**Background**

Schools that teach programming with a perforated construction kit want a small biped walking robot to build from it. Pupils assemble the robot, then program it to walk, turn and avoid obstacles. A small firm makes it to order, one class set at a time, about 30 robots a year. The firm is a desktop 3D-printing shop with one technician. Its machines can't form M3 threads or clean holes under 2 mm.

**Goals**

- Walk forward and steer both ways on a level desk or hard floor, lifting each foot at least 5 mm.
- Detect an obstacle from 50 mm to 2 m ahead, whatever its colour and in sunlight.
- Walk for 1 hour on a charge.
- Recharge from an ordinary USB port between two school days, within 16 hours. Pupils must not handle loose cells.
- Stop all movement with one switch that stays clear of the moving legs.
- Sell for about €130, with bought parts and material near €65.

**Constraints**

- Standing straight, the robot fits a shelf space 150 mm wide, 110 mm deep and 170 mm high.
- Mass is at most 270 g, cells included.
- Body and feet take the schools' kit parts: 4 mm holes at 13 mm pitch.
- The controller is the Arduino Nano that the lessons are written for: 43.2 x 17.8 mm, pin rows 15.24 mm apart, Micro-B socket at one end. Its USB socket must be reachable on the finished robot.
- The drives run on a nominal 4.8 V, like the schools' servo testers.
- Pupils build it with hand tools, without glue or soldering. A broken leg part can be changed the same way.
- Use is indoors and dry, at 10 to 30 °C.

---

## What standing on one foot asks

A biped that lifts a foot must first carry its weight over the other. I put the ankle axes 65 mm apart, so the weight starts 32.5 mm to one side of the standing ankle. At the 270 g limit, less the standing foot of about 25 g, that ankle holds 0.25 kg x 9.81 x 0.0325 m = 0.08 N m. A 4 g servo gives about 0.04 N m and fails. A 9 g micro servo stalls at 0.15 N m and can hold about 0.05 N m steadily, so it does the job only if the robot leans and shortens the lever. Serial bus servos would end that worry, but four of them would take most of the €65.

## Four joints and no knee

Each leg gets a hip that turns about a vertical axis and an ankle that rolls about a fore-and-aft axis. The ankles shift the weight, and the hips swing the free foot forward. Unequal hip swings steer. Linking both hips to one servo saves a drive, but the swings are then always equal and the robot can't steer. Hip pitch and knees need at least four more servos, about 37 g at 9.3 g each, plus their brackets and current.

In the swing the body leans 16° over the standing foot. With the mass centre an estimated 85 mm above the ankle, the weight then falls 32.5 cos 16° - 85 sin 16° = 8 mm inside the axis, and the free foot adds a few millimetres. The free ankle rises 65 x sin 16° = 18 mm. Its foot still tilts 8°, and the outer edge, 32 mm from the axis, drops 4.5 mm. About 13 mm of lift remains with the hips straight.

## Feet that reach inward without touching

The servo's shaft sits 5.3 mm off the middle of its case, so the foot's middle lies 5.3 mm to one side of the ankle axis. If it lies inward, the 53.5 mm wide servo boxes are 0.9 mm apart and touch at the first step. I put it outward, which leaves 22 mm between the feet. The 52 mm wide sole still reaches 20.7 mm inward of the axis, enough for the weight once the robot leans.

The sole is 78 mm long. Turning a hip 25° moves the weight 32.5 x sin 25° = 14 mm along the foot, which reaches 39 mm each way from its middle.

## One joint, built four times

At a standing hip, a bracket hung on the servo's horn alone would put the whole tipping moment on a 4.8 mm plastic spline. Instead, a C-shaped bracket runs from the horn round the servo box to a lug in line with the shaft. Horn arm and lug are 41 mm apart, so 80 N mm becomes about 2 N at each. The lug turns on a flanged bush with 0.3 mm of play at each face. Once the bracket has flexed that far, the box wall or the bush's flange takes the push along the shaft.

Two tapping screws, 6 and 12 mm from the axis, tie bracket to horn. At stall the outer one carries 150 x 12 / (6² + 12²) = 10 N.

Hip and ankle use the same bracket, 56 mm long with a 13 x 3 mm section. Two of them bolted at a right angle make a leg. They print on their sides, so that the layers run round the C. All four servos share one cover, and one cradle shape stands in both hips and feet. A school therefore needs few kinds of spare.

The ankles roll ±45°. A hip turns its heel 28° inward, 4° short of the controller box, and 60° outward.

## A body on the kit's grid

One printed shell would need fewer screws, but it would take hours to reprint after a crack and teach little. I build the body from flat plates on the 13 mm grid, joined by corners and angles inside. Plates are 1.5 mm thick and print flat and solid.

Thirty robots at €130 bring in €3,900 a year, which wouldn't pay for a set of moulds. Everything structural is therefore printed in PLA, which is cheap and stiff, and whose softening point near 55 °C is well above a classroom's 30 °C. Kit holes in upright walls are teardrops, so they need no support.

## Eighty screws and the mass limit

There are 80 M3 screws with nuts. In steel a short screw and its nut weigh about 1 g, so the set adds some 70 g and takes a 290 g robot to about 360 g. White nylon weighs about 0.15 g a pair. The shop can't print the thread, so screws and nuts are bought. Nor can it print clean 1.4 mm pilot holes for six small tapping screws. The technician drills them 5 mm deep, two each in the sensor housing, the controller base and the controller top, and they stand on the work list for every robot.

Most nuts end up inside a closed body. Sixty-eight are captive: each slides into a slot 5.7 mm wide and clicks past a 5.4 mm neck. Where the neck stands upright on the printer, it is 27 layers of 0.2 mm. Layers of 0.25 mm can't make that size.

## An hour from a pack that stays in

Four AAA nickel-metal hydride cells give 4.8 V directly. A lithium cell is lighter, but it needs a converter for the 2.8 A of four stalled servos. The welded pack holds 0.8 Ah. Walking draws an estimated 0.6 A, so 0.8 / 0.6 = 1.3 h when new.

With the switch off, USB charges the pack at 120 mA when flat, falling to 70 mA when full. That is slow. Whether a full pack bears 70 mA for days isn't shown; its maker must confirm it, or a timer end the charge. The pack lies under the top plate, where its height brings the weight across sooner in a lean. The switch sits behind it, with its lever in a slot high in the rear cover.

## Controller, eyes and leads

The Nano lies on its back in a box between the hips, its USB socket facing a rear window. A connection board plugs onto one of its pin rows and carries the servo and sensor headers, keyed sockets for pack and switch, a 3 A fuse, the charger and a converter that feeds the Nano. The last three aren't in the model yet. Loose jumpers on a breadboard cost less, but come off as the robot rocks.

An infrared range finder depends on colour and sunlight. The HC-SR04 ultrasonic module works from 20 mm to 4 m and costs little. Its two cans face forward in a housing at the top.

Servo leads are 250 mm long. An ankle's lead winds once round its leg, so that it flexes over a long length, and spare lead is tied up beside the controller.

## Building and mending it

Nuts go in first, and each servo is run to its middle. Then come front plate, hips, lower strips, controller and board, followed by legs and feet. Corners and sensor head follow, then side plates, battery box, top plate and rear cover.

The 21-tooth spline sets a horn only to within 8.6°, so the rest is trimmed in software. A leg bracket comes off by its horn screws, its pivot and the leg's socket screws. At a hip, the top plate, rear cover and battery box come off first, so that a screwdriver reaches the horn. A hexagon key reaches the rear socket screw through a hole in the bracket's step.

## Check against the brief

- **Walking and steering:** to be tested.
- **Foot lift, 5 mm:** about 13 mm with straight hips and an estimated 11 mm with turned hips; to be tested.
- **Obstacles, 50 mm to 2 m:** met by the module's rating, 20 mm to 4 m, for obstacles that reach the eyes, 135 mm up; sound ignores colour and sunlight. Missed for low ones close by, which pass under the beam. Must it see those too? That is a question for the buyer, as a second module, low on a foot, adds about 9 g and its price.
- **One hour:** 1.3 h estimated for a new pack; to be tested.
- **Charge within 16 h:** estimated 14 h; to be tested.
- **No loose cells:** met. Replacing a worn pack means taking off the top plate.
- **One switch:** met; it cuts the servo supply, above and behind the legs. Its lever stays over 137 mm up, and they end at 113 mm.
- **Shelf space:** met, at 129 of 150 mm wide over the servo boxes, 95 of 110 mm deep from sensor cans to rear cover, and 152 of 170 mm high over the screw heads.
- **Mass, 270 g:** missed by an estimated 20 g; to be weighed. About 128 cm³ of PLA at 1.24 g/cm³ is 159 g; servos, pack and the rest bring it to 159 + 37 + 49 + 45 = 290 g. Plates and boxes must lose at least 24 g, sole pads allowed for, and 9 g more if a second module is wanted; which walls can spare it has to be worked out and tested for strength.
- **Kit holes:** met on the body for size and pitch, though holes with a servo, the battery pack, the controller box or a sensor post right behind them take no nut. Missed on the soles: they have the holes too, but a screw through one leaves a 2 mm head or a nut underneath, and the foot no longer stands flat. Push-in pads 4 mm thick, to clear a screw's end that stands out 3 mm, must go under each sole's corners; they use 4 of the 18 mm to spare in height. Round pads 10 mm wide in the corner holes end 1.5 mm short of the sole's edge and lift the ankle axes 4 mm, so the ankle angles of the push-off have to be worked out anew with them.
- **Nano, USB access and 4.8 V:** met, with a seat for 43.2 x 17.8 mm, a window 12.5 mm wide and 4 x 1.2 V.
- **Hand tools, no glue or soldering:** met; the shop solders the board and the switch lead.
- **10 to 30 °C, dry:** met for the room by PLA, which softens near 55 °C. A stalled servo puts 4.8 x 0.7 = 3.4 W into its closed box, which needs vents if a test brings it near that. The servos have no seals.
- **Price:** not costed; parts and material must be added up against €65, and labour with them against €130. Plain hobby servos, repeated parts and printing without moulds serve it.

Weak spots that stay open:

- An upright stand on one foot takes 0.265 x 9.81 x 0.0325 = 0.084 N m, above the ankle's steady rating, so the software must lean the robot first.
- An estimated 10 to 15 N sideways on a foot, or a fall from a desk, breaks a bracket, which is then printed anew. The buyer must say if that will do; if not, the 3 mm bar must grow.
- Only software keeps the feet from meeting when the hips turn unequally; its limits have yet to be worked out.
- Servo and sensor plugs have no key and can be pushed on the wrong way round, which reverses the sensor's 5 V. Its board header must be keyed and the other plugs marked.
- Nuts under 5.4 mm across flats don't click in and must be sorted out. ISO 4032 allows 5.32 mm, so a 5.2 mm neck has to be tried.

To be done next, as the model that follows has none of it yet; all five hold up its release:

1. Bring the weight down, then weigh a whole robot and run the tests still open above.
2. Work out the pads together with the push-off, and model them.
3. Get the buyer's answer on low obstacles.
4. Place fuse, charger and converter on the connection board, with a timer unless the pack's maker confirms 70 mA for days.
5. Cost the robot and settle the weak spots.

design.py (build123d, millimetres) builds the pieces and their assembly, and ends with product, the parts list, where each made piece names the folder of its shop programs. Its other words: bodies: what moves as one, the first standing still; joins: how the copies of a body hold; joints: a tree, each at 0 in the pose drawn; holds_by: the pair that keeps a setting, or hand, or load; stops: copies that meet at the end of a range; cables: drawn only; order: each copy with the way it comes from, and how far; show: about six seconds of the product at work; yearly: how many are made in a year; spec: the ratings, loads, sizes and flows of such a product; drives: what moves each axis; balances: it walks, flies, swims or balances. Part 1 of 2:

FILE: design.py
"""A classroom biped with two hips and two ankles, screwed together from a printed construction kit."""

import math
from collections import namedtuple
from functools import cache

from build123d import *


# The kit. Plates are whole cells; angles and boxes have the middle of their wall on the grid.
PITCH = 13
WALL = 1.5
THIN = 1.2  # ribs and light walls, three beads
HOLE, MOUTH = 4, 4.4  # every hole of the grid widens at both faces
LEAD_IN = 0.3
DROP = 2.8  # centre to peak of a teardrop hole, which prints in an upright wall without sagging
PLATE_RADIUS = 6
EDGE_RADIUS = 0.6
PUSH = 0.2  # clearance of a part that is pushed in
RUN = 0.3  # clearance of a part that moves
HALF = PITCH / 2
INSET = HALF + WALL / 2  # outer face of an angle or box to its first hole
ANGLE_LEG, ANGLE_LENGTH = 13.25, 24

THREAD, THREAD_PITCH, CLEARANCE, FLATS, CORNERS, HEAD, NUT = 3, 0.5, 3.4, 5.5, 6.2, 2, 2.4
SCREW_NAMES = {6: "Plate screw", 8: "Long screw", 10: "Pivot screw"}  # hexagon heads, by length
LEG_SCREW, CAP_HEAD, KEY = 10, 3, 2.5  # socket heads
Tapping = namedtuple("Tapping", "d length head high pilot clear")
ARM_SCREW = Tapping(2.2, 6.5, 4.2, 1.8, 1.7, 2.4)  # right through the horn's thin arm, where two of them take the servo's torque in shear
SMALL_SCREW = Tapping(1.7, 5, 3.2, 1.4, 1.4, 2)
POST, POST_ROOT, PILOT_DEPTH = 4, 6, 5  # bosses for the small screws

# A captive nut slides sideways into a slot between its wall and a floor, and clicks past a neck; the floor bears the screw's push
SINK, SLOT_WALL = 0.5, 0.9  # how far the slot is let into the wall; its floor and cheeks
SLOT_WIDTH, SLOT_HEIGHT, SLOT_END = FLATS + PUSH, NUT + PUSH, 3.2
NECK, NECK_END, SLOT_MOUTH = 5.4, 2.2, 3  # width of the neck; from the screw's axis to its end, and to where the floor stops
PAD, RIM = SLOT_HEIGHT + SLOT_WALL - SINK, SLOT_WIDTH / 2 + SLOT_WALL  # the pad that holds a slot: height on the wall, and half its width

# Micro servo, 9 g. Heights count from the underside of its ears, along its shaft.
SERVO_LENGTH, SERVO_WIDTH, SERVO_UP, SERVO_DOWN = 22.8, 12.2, 6.8, 15.9
SERVO_SEAMS = (3.6, -10.2)
EARS, EAR_THICK, EAR_PITCH, EAR_HOLE = 32.3, 2.5, 27.8, 2
SHAFT_OFFSET = 5.3  # from the middle of the case
GEAR_CAP, GEAR_CAP_HIGH, IDLER_CAP = 11.6, 4, 5.6
SPLINE, SPLINE_ROOT, SPLINE_TEETH, SPLINE_TOP = 4.8, 4.4, 21, 13.8
LEAD_LEVEL = -11.9
HORN_FOOT, HORN_TOP, HORN_HUB, HORN_ARM, HORN_REACH, HORN_TIP = 11.3, 16, 7.2, 1.5, 15.5, 4
HORN_RECESS, HORN_RECESS_DEPTH = 3.8, 1.2
HORN_HOLES = (6, 12)

# Servo box: a cradle and a cover. x runs along it, the shaft looks toward -y, the cover lies toward +z.
BOX_LENGTH, BOX_DEPTH, BOX_HEIGHT = 4 * PITCH + WALL, 2 * PITCH + WALL, PITCH + WALL
SKIN = 1  # floor and top, on both sides of the servo
SERVO_ROOM = BOX_HEIGHT - 2 * SKIN
BOX_SCREW_X = 1.5 * PITCH
EAR_LEVEL = BOX_DEPTH / 2 - WALL - EAR_THICK  # middle of the box to the underside of the ears
RIB_REACH, RIB_RETURN = 15.8, 6  # ribs behind the ears
TAB_START = BOX_SCREW_X - SLOT_MOUTH
LEAD_WINDOW, LEAD_WINDOW_AT = (10, 10.5), (-19, 4.25)
PLINTH = 4.25  # floor to the seat of the ankle servo

# Servo bracket: a C from the horn round the box to a lug in line with the shaft.
BAR = 3  # prints solid, and bears a stalled servo twice over; a hand that forces a foot sideways breaks it, and it is printed anew
BRACKET_REACH, BRACKET_LENGTH = 45, 56
BRACKET_TOP = HORN_TOP + BAR
BRACKET_FOOT = BRACKET_TOP - BRACKET_LENGTH
LEG_BOLTS = (PITCH, 2 * PITCH)  # from the axis, where the ankle's bracket is screwed under the hip's
BOX_BACK = -EAR_LEVEL - BOX_DEPTH / 2  # the box's outer face opposite the shaft
BUSH, BUSH_BORE, BUSH_LENGTH, LUG_BORE = 6.2, CLEARANCE, BAR + 2 * RUN, 6.5
FLANGE, FLANGE_THICK = 9.5, 1  # of the bush
BUSH_END = BOX_BACK - BUSH_LENGTH - FLANGE_THICK

# The robot. The eyes look toward -y; its left side is +x.
SIDES = {"right": -1, "left": 1}
HIP_X = 2.5 * PITCH
BOX_Y = 2 * PITCH  # middle of the hip boxes and of the controller
HIP_Y = BOX_Y - SHAFT_OFFSET
FOOT_Y = HIP_Y + HALF
ANKLE_Z = PLINTH + SERVO_ROOM / 2
HIP_Z = ANKLE_Z + BRACKET_REACH - BRACKET_FOOT - EAR_LEVEL  # middle of the hip boxes
BOTTOM, TOP = HIP_Z - PITCH, HIP_Z + 5 * PITCH  # of the body's grid
SIDE, FRONT, ROOF, BELLY = HIP_X + INSET, -WALL / 2, TOP + WALL / 2, BOTTOM - WALL / 2  # faces that the plates lie on
HIP_TURN = {-1: -6, 1: -3}
HEEL_IN, HEEL_OUT, ANKLE_RANGE = 28, 60, 45  # from the trimmed zero; the heel's way in ends 4 degrees short of the controller's box, a lead's slack limits its way out, and a rear screw the ankle

# Range finder HC-SR04 and its housing. Depths count forward from the body's front.
HOUSING_WIDTH, HOUSING_DEPTH = 53, 13.25
HOUSING_BOLTS = WALL + HALF  # so far out, an 8.5 mm socket passes the heads of the screws in the front
EYE_Z = TOP - PITCH
CAN, CAN_LENGTH, CAN_WALL, CAN_BORE = 16, 12, 0.9, 16.4
MESH_PITCH, MESH_GAP, MESH_DEPTH = 1.1, 0.7, 0.6
SONAR_BOARD, SONAR_HOLES = (45, 20), (40, 15)
SONAR_SCREWS = [(s * SONAR_HOLES[0] / 2, s * SONAR_HOLES[1] / 2) for s in (-1, 1)]
SONAR_FACE = 3.75
SONAR_PIN_Z, SONAR_PIN_RISE, SONAR_PIN_BEND = -8.5, 4, 1.5  # its angled header: the row, how far the pins stand off the back, and from the row down to the plug
LAMINATE = 1.6

# Controller: an Arduino Nano on its back between two trays, and the connection board on one row of its pins.
TRAY_WIDTH, TRAY_HEIGHT = 2 * PITCH, BOX_DEPTH / 2
USB_WINDOW, USB_BELOW, USB_ABOVE = 12.5, 7.5, 8  # width, and heights from the seam
DECK_NOTCH = (9, 14)  # width and start of the notch over the USB socket
TRAY_POST = (10, 23.8)
PEG, LEDGE_Y = 2, 9
NANO, NANO_SEAT = (17.8, 43.2), 1.75
NANO_RELIEF = 2.3  # under the deck, for the parts of up to 2 mm between the pin rows
PIN_PITCH, PIN, PIN_LENGTH, PIN_HOLE, SPACER, SOCKET, PLUG = 2.54, 0.64, 6, 1, 2.5, 8.5, 14  # 2.54 mm headers
CRIMP, CRIMP_SET, PIN_GRIP, TAIL = 1.8, 1, 0.02, LAMINATE + 1  # a contact, how far it lies back in its housing, its grip on the pin, and a solder tail
NANO_PINS, NANO_ROW = 15, 3 * PIN_PITCH
BOARD_LEVEL = SPACER + SOCKET  # above the seam
BOARD_HALF, BOARD_FRONT, BOARD_REAR = 11.4, -24.6, 19.5
TONGUE = (-2.5, 6.5)  # where the narrow rear end starts
BOARD_SCREWS = ((1.5, -21.3), (0, -2.5))
SERVO_HEADERS = [(PIN_PITCH, (6.5 - 1.5 * k) * PIN_PITCH) for k in range(4)]
SONAR_HEADER = (2 * PIN_PITCH, -1.5 * PIN_PITCH)
BATTERY_SOCKET, SWITCH_SOCKET, XH_PITCH = (-6.4, -20), (-6.9, -5), 2.5  # JST XH
XH_BODY, XH_PLUG, XH_FLOOR = (4.9, 5.8, 7), (3.3, 4.2, 7.8), 2  # lengths beyond the span of the pins

# Battery: a welded pack of four AAA nickel cells, two over two, in a box across the body. It stays in, and charges from the USB socket
CELL, SLEEVE, PACK_LENGTH = 10.5, 0.25, 46  # IEC HR03
PACK = 2 * (CELL + SLEEVE)
BATTERY_Y, BATTERY_Z = 3 * PITCH, TOP - 2 * PITCH
BATTERY_WALL, LEAD_NOTCH = 20, 7
PACK_SEAT = ROOF - PUSH - PACK - BATTERY_Z  # the top plate keeps the pack down

# Power switch: its lever stands out through one hole of the rear cover, above and behind all that moves. Up is on; down is off, and charges
REAR_Y = 5 * PITCH  # inner face of the rear cover
SWITCH_BODY, SWITCH_LEVER = (6.9, 12.7, 8), (3, 4, 5)
SWITCH_TRAVEL, SWITCH_PITCH, SWITCH_TAG = 4, 4.7, (1.2, 0.4, 3.2)
SWITCH_X, SWITCH_Y, SWITCH_Z = -HALF, REAR_Y - PUSH - SWITCH_BODY[2], ROOF - PUSH - SWITCH_BODY[1] / 2  # middle of its back
SWITCH_SLOT = (SWITCH_LEVER[0] + 1, SWITCH_LEVER[1] + SWITCH_TRAVEL + 1)

# Leads
WIRE, POWER_WIRE, RIBBON = 1.1, 1.4, 1.15
HANK_X, HANK_LAYER, TIE_BORE = 19.2, 1.5, 8.4
LOOP_X = {-1: 43, 1: 46}  # how far each ankle's lead bows out beside its leg
TIE_AT = (29, BOTTOM + 17)

X, Y, Z = Vector(1, 0, 0), Vector(0, 1, 0), Vector(0, 0, 1)
ON_FLOOR = (Align.CENTER, Align.CENTER, Align.MIN)
HANGING = (Align.CENTER, Align.CENTER, Align.MAX)


def frame(at, out, along):
    """A place whose z points along out and whose x points along along."""
    return Location(Plane(origin=at, x_dir=along, z_dir=out))


def row(count, pitch=PITCH):
    """Evenly spaced positions, centred on zero."""
    return [(k - (count - 1) / 2) * pitch for k in range(count)]


@cache
def hole_form(depth, teardrop):
    """The kit's hole, from z = 0 down through a wall; a teardrop's peak points along x."""
    r, flare = HOLE / 2, (MOUTH - HOLE) / 2
    with BuildPart() as form:
        with BuildSketch(Plane.XZ):
            Polygon((0, 0), (0, -depth), (r + flare, -depth), (r, flare - depth), (r, -flare), (r + flare, 0), align=None)
        revolve(axis=Axis.Z)
        if teardrop:
            with BuildSketch():
                Polygon((0, 0), (0.75 * r, -0.63 * r), (DROP, 0), (0.75 * r, 0.63 * r), align=None)
            extrude(amount=-depth)
    return form.part


@cache
def slot_form(lying):
    """The room for a captive nut on the wall z = 0: seat, neck, the well at +x that it is laid into, and the hole for the screw's tip."""
    half, slope, well_end = SLOT_WIDTH / 2, math.tan(math.radians(30)), PITCH - SLOT_MOUTH
    flank = lambda y: (SLOT_WIDTH - y) * slope  # the seat is a hexagon
    side = [(-SLOT_END, SLOT_WIDTH - SLOT_END / slope), (-flank(half), half), (flank(half), half), (flank(NECK / 2), NECK / 2), (NECK_END, NECK / 2), (SLOT_MOUTH, half)]
    with BuildPart() as form:
        with BuildSketch(Plane.XY.offset(-SINK)):
            Polygon(*[(x, -y) for x, y in side], *side[::-1], align=None)
        extrude(amount=SLOT_HEIGHT)
        with Locations(((SLOT_MOUTH + well_end) / 2, 0, -SINK)):
            Box(well_end - SLOT_MOUTH, SLOT_WIDTH, SINK + PAD, align=ON_FLOOR)
        Cylinder(CLEARANCE / 2, PAD + SINK, align=ON_FLOOR)
        if lying:  # the hole runs from cheek to cheek, so that the floor prints as two bridges
            Box(CLEARANCE, SLOT_WIDTH, PAD, align=ON_FLOOR)
    return form.part


def kit_holes(points, out, peak=None, depth=WALL):
    """Cuts kit holes into the face that looks along out; with a peak they are teardrops."""
    along = peak if peak is not None else Plane(origin=(0, 0, 0), z_dir=out).x_dir
    form = hole_form(depth, peak is not None)
    with Locations(*[frame(p, out, along) for p in points]):
        add(form, mode=Mode.SUBTRACT)


def nut_slots(points, out, mouth):
    """Cuts slots for captive nuts into a pad on the face that looks along out; they open toward mouth."""
    form = slot_form(out == Z)
    with Locations(*[frame(p, out, mouth) for p in points]):
        add(form, mode=Mode.SUBTRACT)


def nut_pair(middle, out, along):
    """Two slots a pitch apart, which share the well between them."""
    for s in (-1, 1):
        nut_slots([Vector(middle) + along * s * HALF], out, -s * along)


def plate(columns, rows):
    with BuildPart() as part:
        with BuildSketch():
            RectangleRounded(columns * PITCH, rows * PITCH, PLATE_RADIUS)
        extrude(amount=WALL)
        kit_holes([(x, y, WALL) for x in row(columns) for y in row(rows)], Z)
    return part.part


def make_top_plate():
    return plate(6, 5)


def make_front_plate():
    return plate(6, 4)


def make_side_plate():
    return plate(5, 2)


def make_strip():
    return plate(6, 1)


def make_rear_cover():
    """A U whose flanges point to the rear, so that it comes off from outside."""
    with BuildPart() as cover:
        Box(2 * SIDE, 2 * PITCH, PITCH, align=ON_FLOOR)
        fillet(cover.edges().filter_by(Axis.X).group_by(Axis.Z)[-1], PLATE_RADIUS)
        with Locations((0, 0, WALL)):
            Box(2 * (SIDE - WALL), 2 * PITCH, PITCH, align=ON_FLOOR, mode=Mode.SUBTRACT)
        kit_holes([(x, y, WALL) for x in row(6) for y in row(2) if (x, y) != (SWITCH_X, -HALF)], Z)
        with BuildSketch():  # one hole of the upper row is a slot for the switch's lever
            with Locations((SWITCH_X, EYE_Z - SWITCH_Z)):
                RectangleRounded(*SWITCH_SLOT, EDGE_RADIUS)
        extrude(amount=WALL, mode=Mode.SUBTRACT)
        for s in (-1, 1):
            kit_holes([(s * SIDE, y, HALF) for y in row(2)], s * X, peak=Z)
    return cover.part


def make_corner():
    """Three faces of two cells by two that join top, side and front."""
    size, stations = 2 * PITCH + WALL / 2, (INSET, INSET + PITCH)
    near, far = stations
    with BuildPart() as corner:
        Box(size, size, size, align=Align.MIN)
        with Locations((WALL, WALL, WALL)):
            Box(size, size, size, align=Align.MIN, mode=Mode.SUBTRACT)
        for plane, way in ((Plane.XZ, Y), (Plane.YZ, X)):  # two pads along each upright wall; the upper one slopes underneath, and prints without support
            with BuildSketch(plane):
                Rectangle(WALL + PAD, near + RIM, align=Align.MIN)
                Polygon((WALL, far - RIM - PAD), (WALL + PAD, far - RIM), (WALL + PAD, far + RIM), (WALL, far + RIM), align=None)
            extrude(amount=far + RIM, dir=way)
        with BuildSketch():
            for turn, at in ((0, (0, far)), (90, (far, 0))):
                with Locations(at):
                    Rectangle(near + SLOT_MOUTH, 2 * RIM, rotation=turn, align=(Align.MIN, Align.CENTER))
        extrude(amount=WALL + PAD)
        nut_slots([(near, far, WALL)], Z, X)
        nut_slots([(far, near, WALL)], Z, Y)
        for z in stations:
            nut_pair((WALL, near + HALF, z), X, Y)
            nut_pair((near + HALF, WALL, z), Y, X)
        kit_holes([(a, b, 0) for a in stations for b in stations], -Z)
        kit_holes([(0, a, b) for a in stations for b in stations], -X, peak=Z)
        kit_holes([(a, 0, b) for a in stations for b in stations], -Y, peak=Z)
    return corner.part


def make_angle():
    """Joins two plates from inside"""
    with BuildPart() as angle:
        for leg, thick, reach in ((ANGLE_LEG, WALL, ANGLE_LENGTH / 2), (INSET + RIM, WALL + PAD, HALF + RIM)):  # the angle, then the pads for its nuts
            with BuildSketch(Plane.XZ):
                Rectangle(leg, thick, align=Align.MIN)
                Rectangle(thick, leg, align=Align.MIN)
            extrude(amount=reach, both=True)
        nut_pair((INSET, 0, WALL), Z, Y)
        nut_pair((WALL, 0, INSET), X, Y)
        kit_holes([(INSET, y, 0) for y in row(2)], -Z)
        kit_holes([(0, y, INSET) for y in row(2)], -X, peak=Z)
    return angle.part


def make_sensor_angle():
    foot = 3 * PITCH - HOUSING_WIDTH / 2
    with BuildPart() as angle:
        with BuildSketch(Plane.XZ):
            Rectangle(foot, WALL, align=Align.MIN)
            Rectangle(WALL, INSET + HALF, align=Align.MIN)
        extrude(amount=PITCH, both=True)
        tips = angle.edges().filter_by(Axis.Z).group_by(Axis.X)[-1] + angle.edges().filter_by(Axis.X).group_by(Axis.Z)[-1]
        fillet(tips, PLATE_RADIUS)
        kit_holes([(foot - HALF, y, 0) for y in row(2)], -Z)
        kit_holes([(0, y, HOUSING_BOLTS) for y in row(2)], -X, peak=Z)
    return angle.part


def make_sensor_housing():
    """Open at z = 0, the eyes at the top; it prints on its face."""
    width, height, inside = HOUSING_WIDTH, 2 * PITCH, HOUSING_DEPTH - WALL
    with BuildPart() as housing:
        Box(width, height, HOUSING_DEPTH, align=ON_FLOOR)
        fillet(housing.edges().filter_by(Axis.Z), EDGE_RADIUS)
        Box(width - 2 * WALL, height - 2 * THIN, inside, align=ON_FLOOR, mode=Mode.SUBTRACT)
        with BuildSketch(Plane.XY.offset(SONAR_FACE)):  # pads for the nuts, and posts for the range finder's board
            with GridLocations(width - 2 * WALL - PAD, 0, 2, 1):
                Rectangle(PAD, height - 2 * THIN)
            with GridLocations(SONAR_HOLES[0] + POST / 2, SONAR_HOLES[1], 2, 2):
                SlotCenterToCenter(POST / 2, POST)
        extrude(amount=inside - SONAR_FACE)
        with Locations(*[(x, y, SONAR_FACE) for x, y in SONAR_SCREWS]):
            Cylinder(SMALL_SCREW.pilot / 2, PILOT_DEPTH, align=ON_FLOOR, mode=Mode.SUBTRACT)
        with Locations(*[(x, 0, inside) for x in (-PITCH, PITCH)]):  # bores for the HC-SR04's 16 mm cans
            Cylinder(CAN_BORE / 2, WALL, align=ON_FLOOR, mode=Mode.SUBTRACT)
            Cone(CAN_BORE / 2 + LEAD_IN, CAN_BORE / 2, LEAD_IN, align=ON_FLOOR, mode=Mode.SUBTRACT)
        for s in (-1, 1):
            nut_slots([(s * (width / 2 - WALL), y, HOUSING_BOLTS) for y in row(2)], -s * X, -Z)
            kit_holes([(x, s * height / 2, HALF) for x in row(4)], s * Y, peak=-Z, depth=THIN)
            kit_holes([(s * width / 2, y, HOUSING_BOLTS) for y in row(2)], s * X, peak=-Z)
    return housing.part


def cradle(seat):
    """What stands round a 9 g micro servo that lies at the height seat: the window wall, the pivot wall and the ribs behind its ears."""
    middle, wall_y, slot = seat + SERVO_ROOM / 2, BOX_DEPTH / 2, SERVO_LENGTH + 2 * PUSH
    pivots = (-SHAFT_OFFSET, SHAFT_OFFSET)  # one for each way round
    with BuildPart() as part:
        with BuildSketch():
            RectangleRounded(BOX_LENGTH, BOX_DEPTH, EDGE_RADIUS)
        extrude(amount=seat)
        floor = min(seat, WALL)
        if seat > floor:  # a plinth is hollow, with ribs under the servo
            with BuildSketch(Plane.XY.offset(floor)):
                Rectangle(BOX_LENGTH - 2 * WALL, BOX_DEPTH - 2 * WALL)
                Rectangle(slot, BAR, mode=Mode.SUBTRACT)
                with GridLocations(slot + THIN, 0, 2, 1):
                    Rectangle(THIN, BOX_DEPTH, mode=Mode.SUBTRACT)
            extrude(amount=seat, mode=Mode.SUBTRACT)
        with BuildSketch(Plane.XY.offset(floor)):
            with GridLocations(0, BOX_DEPTH - WALL, 1, 2):
                Rectangle(BOX_LENGTH - 2 * (WALL + PUSH), WALL)
            with Locations((0, wall_y - WALL - PAD / 2)):  # pad for the pivot's nut
                Rectangle(2 * (SHAFT_OFFSET + RIM), PAD)
            with Locations((0, PUSH - EAR_LEVEL)):  # an L behind each ear
                Rectangle(2 * RIB_REACH, THIN, align=(Align.CENTER, Align.MIN))
                Rectangle(slot + 2 * THIN, RIB_RETURN, align=(Align.CENTER, Align.MIN))
                Rectangle(slot, RIB_RETURN, align=(Align.CENTER, Align.MIN), mode=Mode.SUBTRACT)
        extrude(amount=seat + SERVO_ROOM - floor)
        with Locations((0, -wall_y, seat)):
            Box(slot, 2 * WALL, SERVO_ROOM, align=ON_FLOOR, mode=Mode.SUBTRACT)
        with Locations(*[frame((x, -wall_y, middle), Y, Z) for x in row(2, EAR_PITCH)]):
            Cylinder(EAR_HOLE / 2, WALL, align=ON_FLOOR, mode=Mode.SUBTRACT)
        nut_slots([(x, wall_y - WALL, middle) for x in pivots], -Y, Z)
        kit_holes([(x, -wall_y, middle) for x in (-BOX_SCREW_X, BOX_SCREW_X)], -Y, peak=Z)
        kit_holes([(x, wall_y, middle) for x in (-BOX_SCREW_X, *pivots, BOX_SCREW_X)], Y, peak=Z)
        kit_holes([(x, y, floor) for x in row(4) for y in row(2)], Z, depth=floor)
    return part.part


def make_hip_cradle():
    box = cradle(SKIN)
    with BuildPart() as part:
        add(box)
        with BuildSketch(Plane.XY.offset(SKIN)):  # cheeks for the side strip's nuts, which the cover's pads shut in
            with GridLocations(2 * BOX_SCREW_X, 0, 2, 1):
                Rectangle(FLATS, BOX_DEPTH - 2 * (2 * WALL + PUSH))
            with GridLocations(2 * BOX_SCREW_X, PITCH, 2, 2):
                RegularPolygon(SLOT_WIDTH / 2, 6, major_radius=False, mode=Mode.SUBTRACT)
                Rectangle(FLATS, FLATS - 2 * SINK, mode=Mode.SUBTRACT)
        extrude(amount=NUT - PUSH)
    return part.part


def make_foot():
    box = cradle(PLINTH)
    with BuildPart() as foot:
        with BuildSketch():
            RectangleRounded(4 * PITCH, 6 * PITCH, PLATE_RADIUS)
            Rectangle(BOX_LENGTH, BOX_DEPTH, mode=Mode.SUBTRACT)
        extrude(amount=WALL)
        kit_holes([(x, y, WALL) for x in row(4) for y in row(6) if abs(y) > PITCH], Z)
        add(box)
    return foot.part


def make_servo_cover():
    """Top and ends of a servo box, with four tabs for the cradle's screws; it prints on its top."""
    middle, tab_y, end_x = SERVO_ROOM / 2, BOX_DEPTH / 2 - WALL, BOX_LENGTH / 2 - WALL
    pad_y = tab_y - WALL - PAD
    with BuildPart() as cover:
        with BuildSketch():
            RectangleRounded(BOX_LENGTH, BOX_DEPTH, EDGE_RADIUS)
        extrude(amount=SERVO_ROOM + SKIN)
        Box(2 * end_x, BOX_DEPTH, SERVO_ROOM, align=ON_FLOOR, mode=Mode.SUBTRACT)
        with BuildSketch(Plane.XY.offset(PUSH)):  # tabs
            Rectangle(2 * end_x, 2 * tab_y)
            Rectangle(2 * end_x, 2 * (tab_y - WALL), mode=Mode.SUBTRACT)
            Rectangle(2 * TAB_START, BOX_DEPTH, mode=Mode.SUBTRACT)
        extrude(amount=SERVO_ROOM - PUSH)
        chamfer(cover.edges().filter_by(Axis.X).filter_by_position(Axis.Z, PUSH / 2, 2 * PUSH).group_by(lambda e: round(abs(e.center().Y), 3))[-1], LEAD_IN)
        with BuildSketch(Plane.XY.offset(middle - RIM)):  # pads for the nuts behind the tabs, and at the end that meets the front plate
            Rectangle(2 * end_x, 2 * (tab_y - WALL))
            with Locations((PAD / 2, 0)):
                Rectangle(2 * end_x - PAD, 2 * pad_y, mode=Mode.SUBTRACT)
            Rectangle(2 * TAB_START, BOX_DEPTH, mode=Mode.SUBTRACT)
        extrude(amount=middle + RIM)
        with GridLocations(2 * BOX_SCREW_X, 0, 2, 1):  # room for the tips of the side strip's screws
            Box(CLEARANCE, 2 * (pad_y + SLOT_WALL), middle, align=ON_FLOOR, mode=Mode.SUBTRACT)
        with BuildSketch(Plane.XY.offset(SERVO_ROOM)) as window:
            with Locations(LEAD_WINDOW_AT):
                Rectangle(*LEAD_WINDOW)
        extrude(amount=SKIN, mode=Mode.SUBTRACT)
        extrude(window.sketch, amount=-NUT, taper=45, mode=Mode.SUBTRACT)  # the pads slope in under it
        kit_holes([(x, y, SERVO_ROOM + SKIN) for x in row(4) for y in row(2) if (x, y) != (-BOX_SCREW_X, HALF)], Z, depth=SKIN)
        nut_pair((-end_x, 0, middle), X, Y)
        for s in (-1, 1):
            for end in (-1, 1):
                nut_slots([(end * BOX_SCREW_X, s * (tab_y - WALL), middle)], -s * Y, -end * X)
            kit_holes([(x, s * tab_y, middle) for x in (-BOX_SCREW_X, BOX_SCREW_X)], s * Y, peak=-Z)
            kit_holes([(s * BOX_LENGTH / 2, y, middle) for y in row(2)], s * X, peak=-Z)
    return cover.part


def make_servo_bracket():
    """Half a leg. The joint's axis is z, with heights as on the servo; it prints on its side."""
    back, lug_top = BRACKET_REACH - BAR, BOX_BACK - RUN
    with BuildPart() as bracket:
        with BuildSketch(Plane.XZ):
            Polygon((0, BRACKET_TOP), (0, HORN_TOP), (back, HORN_TOP), (back, BRACKET_FOOT + BAR), (HALF + BAR, BRACKET_FOOT + BAR), (HALF + BAR, lug_top),
                    (0, lug_top), (0, lug_top - BAR), (HALF, lug_top - BAR), (HALF, BRACKET_FOOT), (BRACKET_REACH, BRACKET_FOOT), (BRACKET_REACH, BRACKET_TOP), align=None)
        extrude(amount=HALF, both=True)
        fillet(bracket.edges().filter_by(Axis.Y).filter_by_position(Axis.X, back, BRACKET_REACH), EDGE_RADIUS)
        with Locations((0, 0, BRACKET_TOP), (0, 0, lug_top)):
            Cylinder(HALF, BAR, align=HANGING)
        with Locations((0, 0, lug_top - BAR)):  # running fit on the pivot bush
            Cylinder(LUG_BORE / 2, BAR, align=ON_FLOOR, mode=Mode.SUBTRACT)
        chamfer(bracket.edges().filter_by(GeomType.CIRCLE).filter_by(lambda e: math.isclose(e.radius, LUG_BORE / 2)), LEAD_IN)
        with Locations(*[(x, 0, BRACKET_TOP) for x in HORN_HOLES]):
            Hole(ARM_SCREW.clear / 2, BAR)
        kit_holes([(k * PITCH, 0, BRACKET_TOP) for k in (0, 2, 3)], Z, peak=Y, depth=BAR)
        kit_holes([(BRACKET_REACH, 0, z - EAR_LEVEL) for z in row(4)], X, peak=Y, depth=BAR)
        kit_holes([(k * PITCH, 0, BRACKET_FOOT) for k in (1, 2, 3)], -Z, peak=Y, depth=BAR)
        kit_holes([(HALF + BAR, 0, row(4)[0] - EAR_LEVEL)], X, peak=Y, depth=BAR)  # lets a hexagon key through the step to the leg's rear screw
    return bracket.part


def make_pivot_bush():
    """Clamped to the servo box by its screw. The bracket's lug turns on it, between box and flange, and so spares the horn a push or pull along the shaft"""
    with BuildPart() as bush:
        Cylinder(FLANGE / 2, FLANGE_THICK, align=ON_FLOOR)
        Cylinder(BUSH / 2, FLANGE_THICK + BUSH_LENGTH, align=ON_FLOOR)
        chamfer(bush.edges().sort_by(Axis.Z)[-1], LEAD_IN)
        Hole(BUSH_BORE / 2)
    return bush.part


def tray():
    with BuildPart() as part:
        Box(TRAY_WIDTH, BOX_LENGTH, TRAY_HEIGHT, align=ON_FLOOR)
        fillet(part.edges().filter_by(Axis.Z), EDGE_RADIUS)
        with Locations((0, 0, WALL)):
            Box(TRAY_WIDTH - 2 * THIN, BOX_LENGTH - 2 * THIN, TRAY_HEIGHT, align=ON_FLOOR, mode=Mode.SUBTRACT)
    return part.part


TRAY_SCREWS = [(s * TRAY_POST[0], s * TRAY_POST[1]) for s in (-1, 1)]
TRAY_PEGS = [(-x, y) for x, y in TRAY_SCREWS]
TRAY_BOLTS = [(x, y) for x in row(2) for y in (-BOX_SCREW_X, BOX_SCREW_X)]


def make_controller_base():
    """The Nano lies between its ledges and the deck of the top."""
    shell = tray()
    with BuildPart() as base:
        add(shell)
        with BuildSketch():
            with Locations(*TRAY_SCREWS, *TRAY_PEGS):
                Rectangle(POST + 1, POST + 1)
            with GridLocations(TRAY_WIDTH - 2 * THIN - POST + 1, 2 * LEDGE_Y, 2, 2):
                Rectangle(POST, BAR)
        extrude(amount=TRAY_HEIGHT)
        with GridLocations(0, 2 * BOX_SCREW_X, 1, 2):  # pads for the nuts
            Box(TRAY_WIDTH, 2 * RIM, WALL + PAD, align=ON_FLOOR)
        with Locations((0, 0, TRAY_HEIGHT)):  # seat for an Arduino Nano
            Box(NANO[0] + 2 * PUSH, NANO[1] + 2 * PUSH, NANO_SEAT, align=HANGING, mode=Mode.SUBTRACT)
        with Locations((0, BOX_LENGTH / 2, TRAY_HEIGHT)):  # room for a Micro-B plug
            Box(USB_WINDOW, 2 * THIN, USB_BELOW, align=HANGING, mode=Mode.SUBTRACT)
        with Locations(*[(x, y, TRAY_HEIGHT) for x, y in TRAY_SCREWS]):
            Hole(SMALL_SCREW.pilot / 2, PILOT_DEPTH)
        with Locations(*[(x, y, TRAY_HEIGHT) for x, y in TRAY_PEGS]):
            Cylinder(PEG / 2, THIN, align=ON_FLOOR)
        chamfer(base.edges().group_by(Axis.Z)[-1], LEAD_IN)
        for y in (-BOX_SCREW_X, BOX_SCREW_X):
            nut_pair((0, y, WALL), Z, X)
        kit_holes([(x, y, 0) for x in row(2) for y in row(4)], -Z)
    return base.part


def make_controller_top():
    """Its deck keeps the Nano down by the corners, lets the pins through and carries the connection board."""
    shell, slot = tray(), PIN_PITCH + 2 * PUSH
    with BuildPart() as top:
        add(shell)
        Box(2 * NANO_ROW, NANO[1] + 2 * (PUSH + THIN), NANO_RELIEF + BAR, align=ON_FLOOR)  # between the pin rows the deck is a raised bridge
        with Locations(*[(x, y, WALL) for x, y in BOARD_SCREWS]):  # posts that take the push on plugs
            Cone(POST_ROOT / 2, POST / 2, BOARD_LEVEL - WALL, align=ON_FLOOR)
        with Locations(*[(x, y, BOARD_LEVEL) for x, y in BOARD_SCREWS]):
            Hole(SMALL_SCREW.pilot / 2, PILOT_DEPTH)
        Box(2 * NANO_ROW - slot, NANO[1] + 2 * PUSH, NANO_RELIEF, align=ON_FLOOR, mode=Mode.SUBTRACT)
        with BuildSketch():
            with GridLocations(2 * NANO_ROW, 0, 2, 1):
                Rectangle(slot, NANO_PINS * PIN_PITCH + 2 * PUSH)
            with Locations((0, BOX_LENGTH / 2)):
                Rectangle(DECK_NOTCH[0], BOX_LENGTH - 2 * DECK_NOTCH[1])
                Rectangle(USB_WINDOW, BOX_LENGTH - NANO[1])
            with Locations(*TRAY_SCREWS):
                Circle(SMALL_SCREW.clear / 2)
            with Locations(TRAY_PEGS[0]):
                Circle((PEG + RUN) / 2)
            with Locations(TRAY_PEGS[1]):  # one peg locates the top; the other only clocks it, in a slot along their line
                SlotCenterToCenter(2 * RUN, PEG + RUN, rotation=math.degrees(math.atan2(TRAY_POST[1], -TRAY_POST[0])))
        extrude(amount=NANO_RELIEF + BAR, mode=Mode.SUBTRACT)
        with Locations((0, BOX_LENGTH / 2, 0)):
            Box(USB_WINDOW, 2 * THIN, USB_ABOVE, align=ON_FLOOR, mode=Mode.SUBTRACT)
    return top.part


def make_battery_box():
    """Lies between the side plates, under the top plate, and carries the switch behind the rear cover"""
    length, width = PACK_LENGTH + 2 * PUSH, PACK + 2 * PUSH
    bay, back, rear, ledge = SWITCH_BODY[0] + PUSH, SWITCH_Y - BATTERY_Y, REAR_Y - PUSH - BATTERY_Y, SWITCH_Z - SWITCH_BODY[1] / 2 - BATTERY_Z
    rearward = (Align.CENTER, Align.MIN, Align.MIN)
    with BuildPart() as box:
        Box(2 * SIDE, 2 * PITCH, PITCH, align=ON_FLOOR)
        fillet(box.edges().filter_by(Axis.X).group_by(Axis.Z)[-1], PLATE_RADIUS)
        with Locations((0, 0, WALL)):
            Box(2 * (SIDE - WALL - PAD), 2 * PITCH, PITCH, align=ON_FLOOR, mode=Mode.SUBTRACT)
        Box(length + 2 * THIN, width + 2 * THIN, BATTERY_WALL, align=ON_FLOOR)
        with Locations((0, 0, PACK_SEAT)):
            Box(length, width, BATTERY_WALL, align=ON_FLOOR, mode=Mode.SUBTRACT)
        chamfer(box.faces().sort_by(Axis.Z)[-1].inner_wires()[0].edges(), LEAD_IN)
        with BuildSketch(Plane.XY.offset(WALL)):  # the pack lies on two ribs
            Rectangle(length, width)
            with GridLocations(2 * PITCH, 0, 2, 1):
                Rectangle(BAR, width, mode=Mode.SUBTRACT)
        extrude(amount=PACK_SEAT, mode=Mode.SUBTRACT)
        with Locations((-length / 2, 0, PACK_SEAT + CELL / 2)):
            Box(2 * THIN, LEAD_NOTCH, BATTERY_WALL, align=ON_FLOOR, mode=Mode.SUBTRACT)
        with Locations((SWITCH_X, width / 2, 0)):  # a pedestal for the switch
            Box(bay + 2 * THIN, rear - width / 2, ledge, align=rearward)
        with BuildSketch(Plane.XY.offset(ledge)):  # its bay, with a gap for the tags; the rear cover and the top plate close it
            with Locations((SWITCH_X, back - THIN)):
                Rectangle(bay + 2 * THIN, rear - back + THIN, align=rearward[:2])
                Rectangle(BAR, THIN, align=rearward[:2], mode=Mode.SUBTRACT)
            with Locations((SWITCH_X, back)):
                Rectangle(bay, rear, align=rearward[:2], mode=Mode.SUBTRACT)
        extrude(amount=SWITCH_BODY[1] - 1)
        chamfer(box.edges().group_by(Axis.Z)[-1].filter_by(Axis.Y).filter_by(lambda e: math.isclose(abs(e.center().X - SWITCH_X), bay / 2)), LEAD_IN)
        kit_holes([(x, y, 0) for x in row(6) for y in row(2)], -Z)
        for s in (-1, 1):
            nut_pair((s * (SIDE - WALL), 0, HALF), -s * X, Y)
            kit_holes([(s * SIDE, y, HALF) for y in row(2)], s * X, peak=Z)
    return box.part


BOARD_OUTLINE = [(-BOARD_HALF, BOARD_FRONT), (BOARD_HALF, BOARD_FRONT), (BOARD_HALF, BOARD_REAR), (TONGUE[0], BOARD_REAR), TONGUE, (-BOARD_HALF, TONGUE[1])]
BOARD_RADIUS = 1


def make_connection_board():
    with BuildPart() as board:
        with BuildSketch() as outline:
            Polygon(*BOARD_OUTLINE, align=None)
            fillet(outline.vertices(), BOARD_RADIUS)
            pins = [(NANO_ROW, y) for y in row(NANO_PINS, PIN_PITCH)]
            pins += [(x + a, y) for x, y in SERVO_HEADERS for a in row(3, PIN_PITCH)]
            pins += [(SONAR_HEADER[0], SONAR_HEADER[1] + a) for a in row(4, PIN_PITCH)]
            pins += [(BATTERY_SOCKET[0] + a, BATTERY_SOCKET[1]) for a in row(2, XH_PITCH)]
            pins += [(SWITCH_SOCKET[0], SWITCH_SOCKET[1] + a) for a in row(3, XH_PITCH)]
            with Locations(*pins):
                Circle(PIN_HOLE / 2, mode=Mode.SUBTRACT)
            with Locations(*BOARD_SCREWS):
                Circle(SMALL_SCREW.clear / 2, mode=Mode.SUBTRACT)
        extrude(amount=LAMINATE)
    return board.part


# Bought parts

def make_nylon_screw(length):
    with BuildPart() as screw:
        Cylinder(CORNERS / 2, HEAD, align=ON_FLOOR)
        chamfer(screw.edges().sort_by(Axis.Z)[-1], 0.4)
        with BuildSketch():
            RegularPolygon(FLATS / 2, 6, major_radius=False)
        extrude(amount=HEAD, mode=Mode.INTERSECT)
        Cylinder(THREAD / 2, length, align=HANGING)
        chamfer(screw.edges().sort_by(Axis.Z)[0], LEAD_IN)
    return screw.part


def make_leg_screw():
    with BuildPart() as screw:
        Cylinder(FLATS / 2, CAP_HEAD, align=ON_FLOOR)
        Cylinder(THREAD / 2, LEG_SCREW, align=HANGING)
        chamfer([screw.edges().sort_by(Axis.Z)[k] for k in (0, -1)], LEAD_IN)
        with BuildSketch(Plane.XY.offset(CAP_HEAD)):
            RegularPolygon(KEY / 2, 6, major_radius=False)
        extrude(amount=-CAP_HEAD / 2, mode=Mode.SUBTRACT)
    return screw.part


def make_nylon_nut():
    with BuildPart() as nut:
        with BuildSketch():
            RegularPolygon(FLATS / 2, 6, major_radius=False)
            Circle(CORNERS / 2, mode=Mode.INTERSECT)
            Circle(THREAD / 2, mode=Mode.SUBTRACT)
        extrude(amount=NUT)
    return nut.part


def make_tapping_screw(size):
    with BuildPart() as screw:
        with BuildSketch(Plane.XZ) as profile:
            Polygon((0, size.high), (0, -size.length), (0.1 * size.d, -size.length), (size.d / 2, 0.8 * size.d - size.length), (size.d / 2, 0), (size.head / 2, 0), (size.head / 2, size.high), align=None)
            fillet(profile.vertices().group_by(Axis.X)[-1].sort_by(Axis.Y)[-1], 0.7 * size.high)
        revolve(axis=Axis.Z)
        with Locations((0, 0, size.high)):  # cross recess
            with PolarLocations(0, 2, angular_range=180):
                Box(size.d, size.d / 4, size.high / 2, align=HANGING, mode=Mode.SUBTRACT)
    return screw.part


def make_servo_case():
    """The shaft is z; the lead leaves at +x."""
    with BuildPart() as case:
        with BuildSketch(Plane.XY.offset(-SERVO_DOWN)):
            with Locations((-SHAFT_OFFSET, 0)):
                RectangleRounded(SERVO_LENGTH, SERVO_WIDTH, EDGE_RADIUS)
        extrude(amount=SERVO_DOWN + SERVO_UP)
        with BuildSketch(*[Plane.XY.offset(z) for z in SERVO_SEAMS]):  # seams between gear cap, middle and floor
            with Locations((-SHAFT_OFFSET, 0)):
                Rectangle(SERVO_LENGTH + 1, SERVO_WIDTH + 1)
                Rectangle(SERVO_LENGTH - 0.5, SERVO_WIDTH - 0.5, mode=Mode.SUBTRACT)
        extrude(amount=0.25, mode=Mode.SUBTRACT)
        with BuildSketch():
            with Locations((-SHAFT_OFFSET, 0)):
                RectangleRounded(EARS, SERVO_WIDTH, EDGE_RADIUS)
                with GridLocations(EAR_PITCH, 0, 2, 1):
                    Circle(EAR_HOLE / 2, mode=Mode.SUBTRACT)
        extrude(amount=EAR_THICK)
        with BuildSketch(Plane.XY.offset(SERVO_UP)):
            Circle(GEAR_CAP / 2)
            with Locations((-GEAR_CAP / 2, 0)):
                Circle(IDLER_CAP / 2)
        extrude(amount=GEAR_CAP_HIGH)
        with Locations((0, 0, SERVO_UP + GEAR_CAP_HIGH)):
            Hole(SPLINE / 2 + 0.05, GEAR_CAP_HIGH / 2)
        with Locations((SERVO_LENGTH / 2 - SHAFT_OFFSET, 0, LEAD_LEVEL)):
            Box(3, 3 * WIRE + 0.6, WIRE + 0.6, mode=Mode.SUBTRACT)
    return case.part


def spline_outline():
    """The 21-tooth spline of a micro servo."""
    with BuildSketch() as outline:
        corners = [X.rotate(Axis.Z, 180 * k / SPLINE_TEETH) * (SPLINE_ROOT if k % 2 else SPLINE) / 2 for k in range(2 * SPLINE_TEETH)]
        Polygon(*corners, align=None)
    return outline.sketch


def make_servo_output():
    teeth, low = spline_outline(), SERVO_UP + GEAR_CAP_HIGH / 2
    with BuildPart() as output:
        with Locations((0, 0, low)):
            Cylinder(SPLINE / 2, GEAR_CAP_HIGH / 2, align=ON_FLOOR)
        with BuildSketch(Plane.XY.offset(low)):
            add(teeth)
        extrude(amount=SPLINE_TOP - low)
        with Locations((0, 0, SPLINE_TOP)):
            Hole(SMALL_SCREW.pilot / 2, PILOT_DEPTH - 0.3)
    return output.part


def make_servo_horn():
    teeth = spline_outline()
    with BuildPart() as horn:
        with Locations((0, 0, HORN_TOP)):
            Cylinder(HORN_HUB / 2, HORN_TOP - HORN_FOOT, align=HANGING)
        with BuildSketch(Plane.XY.offset(HORN_TOP)):
            Polygon((0, -0.4 * HORN_HUB), (HORN_REACH, -HORN_TIP / 2), (HORN_REACH, HORN_TIP / 2), (0, 0.4 * HORN_HUB), align=None)
            with Locations((HORN_REACH, 0)):
                Circle(HORN_TIP / 2)
            with Locations(*[(x, 0) for x in HORN_HOLES]):
                Circle(ARM_SCREW.pilot / 2, mode=Mode.SUBTRACT)
        extrude(amount=-HORN_ARM)
        with BuildSketch(Plane.XY.offset(HORN_FOOT)):
            add(teeth)
        extrude(amount=SPLINE_TOP - HORN_FOOT, mode=Mode.SUBTRACT)
        with Locations((0, 0, HORN_TOP)):
            CounterBoreHole(SMALL_SCREW.clear / 2, HORN_RECESS / 2, HORN_RECESS_DEPTH)
    return horn.part


def make_sonar_board():
    """The cans' side is z = 0; chips and header are behind."""
    with BuildPart() as board:
        with BuildSketch():
            Rectangle(*SONAR_BOARD)
            with GridLocations(*SONAR_HOLES, 2, 2):
                Circle(SMALL_SCREW.clear / 2, mode=Mode.SUBTRACT)
        extrude(amount=-LAMINATE)
        with Locations((0, SONAR_BOARD[1] / 2 - 2.5, 0)):  # crystal
            Box(10, 3.8, 3.5, align=ON_FLOOR)
        with Locations(*[(x, 1, -LAMINATE) for x in row(3, PITCH)]):  # chips
            Box(4, 8.7, 1.6, align=HANGING)
        with Locations((0, SONAR_PIN_Z, -LAMINATE)):
            Box(4 * PIN_PITCH, PIN_PITCH, SPACER, align=HANGING)
            with GridLocations(PIN_PITCH, 0, 4, 1):
                Box(PIN, PIN, 2 * SPACER, mode=Mode.SUBTRACT)
    return board.part


def make_sonar_pin():
    """An angled pin: it stands on the board's back at z = 0, and its end points along y."""
    with BuildPart() as pin:
        with Locations((0, 0, -TAIL)):
            Box(PIN, PIN, TAIL + SONAR_PIN_RISE + PIN / 2, align=ON_FLOOR)
        with Locations((0, 0, SONAR_PIN_RISE)):
            Box(PIN, SONAR_PIN_BEND + PIN_LENGTH, PIN, align=(Align.CENTER, Align.MIN, Align.CENTER))
    return pin.part


def make_sonar_can():
    """An aluminium tube with a rolled rim, and the diaphragm's cone inside."""
    with BuildPart() as can:
        Cylinder(CAN / 2, CAN_LENGTH, align=ON_FLOOR)
        fillet(can.edges().sort_by(Axis.Z)[-1], EDGE_RADIUS)
        with Locations((0, 0, CAN_LENGTH)):
            Hole(CAN / 2 - CAN_WALL, CAN_LENGTH - WALL)
        with Locations((0, 0, WALL)):
            Cylinder(1, CAN_LENGTH / 2, align=ON_FLOOR)
        with Locations((0, 0, WALL + CAN_LENGTH / 2)):
            Cone(1, 3.4, 1.5, align=ON_FLOOR)
    return can.part


def make_sonar_mesh():
    r, top = CAN / 2 - CAN_WALL, CAN_LENGTH - MESH_DEPTH
    with BuildPart() as mesh:
        with Locations((0, 0, top)):
            Cylinder(r, top - WALL, align=HANGING)
        with Locations((0, 0, top - 0.3)):
            Cylinder(r - 0.4, top - WALL - 0.8, align=HANGING, mode=Mode.SUBTRACT)
        Cylinder(1, CAN_LENGTH / 2, align=ON_FLOOR, mode=Mode.SUBTRACT)
        with BuildSketch(Plane.XY.offset(top)):
            with Locations(*[(x, y) for x in row(12, MESH_PITCH) for y in row(12, MESH_PITCH) if math.hypot(x, y) < r - 0.9]):
                Rectangle(MESH_GAP, MESH_GAP)
        extrude(amount=-0.3, mode=Mode.SUBTRACT)
    return mesh.part


def make_nano_board():
    """On its back: the headers, the regulator and the USB chip stand on z = 0, the processor hangs below."""
    with BuildPart() as nano:
        Box(*NANO, LAMINATE, align=HANGING)
        with GridLocations(2 * NANO_ROW, 0, 2, 1):
            Box(PIN_PITCH, NANO_PINS * PIN_PITCH, SPACER, align=ON_FLOOR)
            with GridLocations(0, PIN_PITCH, 1, NANO_PINS):
                Box(PIN, PIN, 2 * SPACER, mode=Mode.SUBTRACT)
        with Locations((0, 4, -LAMINATE)):  # ATmega328P
            Box(7, 7, 1.2, rotation=(0, 0, 45), align=HANGING)
        with Locations((0, -5.5, -LAMINATE)):  # reset button
            Box(6, 3.5, 2, align=HANGING)
        with Locations((0, -10, 0)):  # 5 V regulator
            Box(6.5, 7, 1.8, align=ON_FLOOR)
        with Locations((0, 7, 0)):  # USB chip
            Box(7.8, 10.2, 2, align=ON_FLOOR)
        with Locations((0, -NANO_PINS * PIN_PITCH / 2, -LAMINATE)):  # programming header
            Box(3 * PIN_PITCH, 2 * PIN_PITCH, SPACER, align=HANGING)
            with GridLocations(PIN_PITCH, PIN_PITCH, 3, 2):
                Box(PIN, PIN, SPACER + PIN_LENGTH, align=HANGING)
                Box(PIN, PIN, TAIL, align=ON_FLOOR)
    return nano.part


def make_nano_usb():
    """Micro-B socket; its mouth is at y = 0."""
    with BuildPart() as usb:
        with BuildSketch(Plane.XZ):
            RectangleRounded(7.5, 2.6, 0.8, align=(Align.CENTER, Align.MAX))
        extrude(amount=5.5)
        with BuildSketch(Plane.XZ):
            with Locations((0, -1.3)):
                RectangleRounded(6.9, 1.9, 0.5)
                Rectangle(5, 0.6, mode=Mode.SUBTRACT)
        extrude(amount=4, mode=Mode.SUBTRACT)
    return usb.part


def make_pin(height=SPACER + PIN_LENGTH):
    """It stands on a board's face at z = 0, its tail through the board."""
    with BuildPart() as pin:
        with Locations((0, 0, -TAIL)):
            Box(PIN, PIN, TAIL + height, align=ON_FLOOR)
    return pin.part


def make_contact(end, tail=False):
    """The spring socket for one pin; the mouth of its housing is at z = 0."""
    with BuildPart() as contact:
        with Locations((0, 0, end)):
            Box(CRIMP, CRIMP, end - CRIMP_SET, align=HANGING)
            if tail:
                Box(PIN, PIN, TAIL, align=ON_FLOOR)
        Box(PIN - PIN_GRIP, PIN - PIN_GRIP, min(end, SOCKET) - CRIMP_SET, align=ON_FLOOR, mode=Mode.SUBTRACT)
    return contact.part


def make_header(pins):
    with BuildPart() as header:
        Box(pins * PIN_PITCH, PIN_PITCH, SPACER, align=ON_FLOOR)
        with GridLocations(PIN_PITCH, 0, pins, 1):
            Box(PIN, PIN, SPACER, align=ON_FLOOR, mode=Mode.SUBTRACT)
    return header.part


def make_plug(pins, height=PLUG):
    with BuildPart() as plug:
        with BuildSketch():
            Rectangle(pins * PIN_PITCH, PIN_PITCH)
            with GridLocations(PIN_PITCH, 0, pins, 1):
                Rectangle(PIN + RUN, PIN + RUN, mode=Mode.SUBTRACT)
        extrude(amount=height)
        with Locations(*[(x, 0, CRIMP_SET) for x in row(pins, PIN_PITCH)]):
            Box(CRIMP, CRIMP, height, align=ON_FLOOR, mode=Mode.SUBTRACT)
    return plug.part


def xh_size(size, pins):
    return (size[0] + (pins - 1) * XH_PITCH, *size[1:])


def make_xh_socket(pins):
    with BuildPart() as socket:
        Box(*xh_size(XH_BODY, pins), align=ON_FLOOR)
        with Locations((0, 0, XH_FLOOR)):
            Box(*xh_size(XH_PLUG, pins), align=ON_FLOOR, mode=Mode.SUBTRACT)
            with Locations((0, XH_BODY[1] / 2)):  # keyway
                Box(3, 2, XH_PLUG[2], align=ON_FLOOR, mode=Mode.SUBTRACT)
        with GridLocations(XH_PITCH, 0, pins, 1):
            Box(PIN, PIN, XH_FLOOR, align=ON_FLOOR, mode=Mode.SUBTRACT)
    return socket.part


def make_xh_plug(pins):
    with BuildPart() as plug:
        Box(*xh_size(XH_PLUG, pins), align=ON_FLOOR)
        with Locations((0, XH_PLUG[1] / 2)):  # key
            Box(2.8, 1.4, XH_PLUG[2], align=ON_FLOOR)
        with GridLocations(XH_PITCH, 0, pins, 1):
            Box(PIN + RUN, PIN + RUN, CRIMP_SET, align=ON_FLOOR, mode=Mode.SUBTRACT)
            with Locations((0, 0, CRIMP_SET)):
                Box(CRIMP, CRIMP, XH_PLUG[2], align=ON_FLOOR, mode=Mode.SUBTRACT)
    return plug.part


def make_switch_body():
    with BuildPart() as body:
        Box(*SWITCH_BODY, align=ON_FLOOR)
        with Locations((0, 0, SWITCH_BODY[2])):
            Box(SWITCH_LEVER[0] + 0.1, SWITCH_LEVER[1] + SWITCH_TRAVEL, 1, align=HANGING, mode=Mode.SUBTRACT)
        with GridLocations(0, SWITCH_PITCH, 1, 3):
            Box(*SWITCH_TAG, align=HANGING)
    return body.part


def make_switch_lever():
    with BuildPart() as lever:
        Box(*SWITCH_LEVER, align=ON_FLOOR)
    return lever.part


def make_battery_pack():
    """Four cells, welded in series, in a shrunk sleeve; its lead leaves at -x."""
    with BuildPart() as pack:
        with BuildSketch(Plane.YZ):
            RectangleRounded(PACK, PACK, CELL / 2 + SLEEVE, align=(Align.CENTER, Align.MIN))
        extrude(amount=PACK_LENGTH / 2, both=True)
        chamfer(pack.faces().filter_by(Axis.X).edges(), 0.5)
    return pack.part


def make_cable_tie():
    with BuildPart() as tie:
        Cylinder(TIE_BORE / 2 + 1, 2.5)
        with Locations((TIE_BORE / 2 + 1.8, 0)):
            Box(3.6, 5, 4.7)
        Hole(TIE_BORE / 2)
    return tie.part


# Where things are

def col(n):
    return (n - 0.5) * PITCH


def level(n):
    """Height of the body's nth row of holes, from the top."""
    return TOP - col(n)


def number(s):
    return 1 if s < 0 else 2


LEG = {s: Pos(s * HIP_X, HIP_Y) * Rot(0, 0, turn) * Pos(-s * HIP_X, -HIP_Y) for s, turn in HIP_TURN.items()}
Joint = namedtuple("Joint", "name side box case arm on moves case_body arm_body")

def joint(side, kind):
    """box: the middle of the servo box; case: the servo; arm: its output, horn and bracket."""
    s = SIDES[side]
    shaft, leg, foot = (-s * SHAFT_OFFSET, -EAR_LEVEL, 0), f"{side} leg", f"{side} foot"
    if kind == "hip":
        box = frame((s * HIP_X, BOX_Y, HIP_Z), -s * X, s * Y)
        arm, bodies = LEG[s] * box * frame(shaft, -Y, s * X), ("body", leg, "body", leg)
    else:
        box = LEG[s] * Pos(s * (HIP_X + SHAFT_OFFSET), FOOT_Y, ANKLE_Z)
        arm, bodies = box * frame(shaft, -Y, Z), (leg, foot, foot, leg)
    return Joint(f"{side} {kind}", s, box, box * frame(shaft, -Y, -s * X), arm, *bodies)


HIPS, ANKLES = ([joint(side, kind) for side in SIDES] for kind in ("hip", "ankle"))
JOINTS = HIPS + ANKLES
CONTROLLER = Pos(0, BOX_Y, BELLY)
SEAM = CONTROLLER * Pos(0, 0, TRAY_HEIGHT)
BOARD_TOP = SEAM * Pos(0, 0, BOARD_LEVEL + LAMINATE)
SONAR_PLACE = BOARD_TOP * Pos(*SONAR_HEADER) * Rot(0, 0, 90)
HOUSING = frame((0, FRONT, EYE_Z), -Y, X)
SONAR = HOUSING * Pos(0, 0, SONAR_FACE)
SONAR_ROW = SONAR * frame((0, SONAR_PIN_Z, -LAMINATE), -Z, X)
SONAR_PLUG = SONAR_ROW * frame((0, SONAR_PIN_BEND, SONAR_PIN_RISE), Y, X)  # it hangs behind the front plate
BATTERY = Pos(0, BATTERY_Y, BATTERY_Z + PACK_SEAT)
BATTERY_PLACE, SWITCH_PLACE = BOARD_TOP * Pos(*BATTERY_SOCKET), BOARD_TOP * Pos(*SWITCH_SOCKET) * Rot(0, 0, 90)
BATTERY_PLUG, SWITCH_PLUG = (place * Pos(0, 0, XH_FLOOR) for place in (BATTERY_PLACE, SWITCH_PLACE))
SWITCH = frame((SWITCH_X, SWITCH_Y, SWITCH_Z), Y, -X)  # its y is up


def poles(place, count, pitch=PIN_PITCH):
    return [place * Pos(x, 0) for x in row(count, pitch)]


NANO_ROWS = [SEAM * Pos(s * NANO_ROW, 0) * Rot(0, 0, 90) for s in (1, -1)]  # the first carries the connection board
BOARD_PINS = [*[pin for at in SERVO_HEADERS for pin in poles(BOARD_TOP * Pos(*at), 3)], *poles(SONAR_PLACE, 4)]

# A screw with its nut. place: under the head, with x toward the mouth of the nut's slot; grip: the walls that it passes; seat: the copy that holds the nut captive.
Bolt = namedtuple("Bolt", "job place length grip body seat", defaults=(6, 2 * WALL, "body", None))
BOLTS = []
for s in SIDES.values():
    n, outside, front, roof = number(s), s * (SIDE + WALL), FRONT - WALL, ROOF + WALL
    corner, front_angle, top_angle = f"Corner-{n}", f"Angle-{n}", f"Angle-{n + 2}"
    BOLTS += [
        *[Bolt("top", frame((s * x, y, roof), Z, mouth), seat=corner) for x, y, mouth in ((HIP_X, col(2), -s * X), (HIP_X - PITCH, col(1), Y))],
        *[Bolt("top", frame((s * HIP_X, col(c), roof), Z, mouth), seat=top_angle) for c, mouth in ((4, Y), (5, -Y))],
        *[Bolt("sensor angles", frame((s * HIP_X, front, level(r)), -Y, -s * X), seat=corner) for r in (1, 2)],
        *[Bolt("housing", frame((s * (HOUSING_WIDTH / 2 + WALL), FRONT - HOUSING_BOLTS, level(r)), s * X, Y), seat="Sensor housing-1") for r in (1, 2)],
        *[Bolt("front angles", frame((s * HIP_X, front, level(r)), -Y, mouth), seat=front_angle) for r, mouth in ((3, -Z), (4, Z))],
        *[Bolt(f"hip cover {n}", frame((s * HIP_X, front, level(r)), -Y, mouth), seat=f"Servo cover-{n}") for r, mouth in ((5, -Z), (6, Z))],
        *[Bolt("corners", frame((outside, col(1), level(r)), s * X, Y), seat=corner) for r in (1, 2)],
        *[Bolt("front angles", frame((outside, col(1), level(r)), s * X, mouth), seat=front_angle) for r, mouth in ((3, -Z), (4, Z))],
        *[Bolt(f"hip cradle {n}", frame((outside, col(1), level(r)), s * X, Y), grip=WALL + SKIN) for r in (5, 6)],
        *[Bolt("side plates", frame((outside, col(2), level(r)), s * X, -Y), seat=corner) for r in (1, 2)],
        *[Bolt("top angles", frame((outside, col(c), level(1)), s * X, mouth), seat=top_angle) for c, mouth in ((4, Y), (5, -Y))],
        *[Bolt("battery box", frame((outside, col(c), level(2)), s * X, mouth), seat="Battery box-1") for c, mouth in ((3, Y), (4, -Y))],
        *[Bolt("rear cover", frame((outside, col(6), level(r)), s * X, Z)) for r in (1, 2)],
    ]
for k, j in enumerate(JOINTS, 1):
    cover, holder = f"Servo cover-{k}", f"{'Hip cradle' if j in HIPS else 'Foot'}-{number(j.side)}"
    under = WALL if j in HIPS else 0  # a strip lies under the hips' lower screws
    for x, mouth in ((-BOX_SCREW_X, X), (BOX_SCREW_X, -X)):
        BOLTS += [
            Bolt(f"{j.name} window", j.box * frame((x, -BOX_DEPTH / 2, 0), -Y, mouth), body=j.case_body, seat=cover),
            Bolt(f"{j.name} back", j.box * frame((x, BOX_DEPTH / 2 + under, 0), Y, mouth), 8 if under else 6, 2 * WALL + under, j.case_body, cover),
        ]
    BOLTS.append(Bolt(f"{j.name} pivot", j.case * frame((0, 0, BUSH_END), -Z, -j.side * Y), 10, BOX_BACK - BUSH_END + WALL, j.case_body, holder))
BOLTS += [Bolt("controller", CONTROLLER * frame((x, y, -WALL), -Z, -x * X), seat="Controller base-1") for x, y in TRAY_BOLTS]
HEXAGON_BOLTS = list(BOLTS)
CAP_BOLTS = [Bolt(j.arm_body, j.arm * frame((x, 0, BRACKET_FOOT - BAR), -Z, Y), LEG_SCREW, 2 * BAR, j.arm_body) for j in HIPS for x in LEG_BOLTS]
BOLTS += CAP_BOLTS

if __name__ == "__main__":
    top_plate, front_plate, side_plate, strip, rear_cover = make_top_plate(), make_front_plate(), make_side_plate(), make_strip(), make_rear_cover()
    corner, angle, sensor_angle, sensor_housing = make_corner(), make_angle(), make_sensor_angle(), make_sensor_housing()
    hip_cradle, foot, servo_cover, servo_bracket, pivot_bush = make_hip_cradle(), make_foot(), make_servo_cover(), make_servo_bracket(), make_pivot_bush()
    servo_case, servo_output, servo_horn = make_servo_case(), make_servo_output(), make_servo_horn()
    nylon_screws, leg_screw, nut = {length: make_nylon_screw(length) for length in SCREW_NAMES}, make_leg_screw(), make_nylon_nut()
    arm_screw, small_screw = make_tapping_screw(ARM_SCREW), make_tapping_screw(SMALL_SCREW)
    can, mesh, servo_header, servo_plug, sonar_plug = make_sonar_can(), make_sonar_mesh(), make_header(3), make_plug(3), make_plug(4)
    pin, sonar_pin, crimp, socket_contact = make_pin(), make_sonar_pin(), make_contact(PLUG - CRIMP_SET), make_contact(SOCKET, tail=True)
    xh_pin, xh_crimp, tie = make_pin(XH_BODY[2] - CRIMP_SET), make_contact(XH_PLUG[2] - CRIMP_SET), make_cable_tie()
    both = SIDES.values()
    assembly = Compound(children=[
        Pos(0, 2.5 * PITCH, ROOF) * top_plate,  # Top plate-1
        frame((0, FRONT, BOTTOM + 2 * PITCH), -Y, X) * front_plate,  # Front plate-1
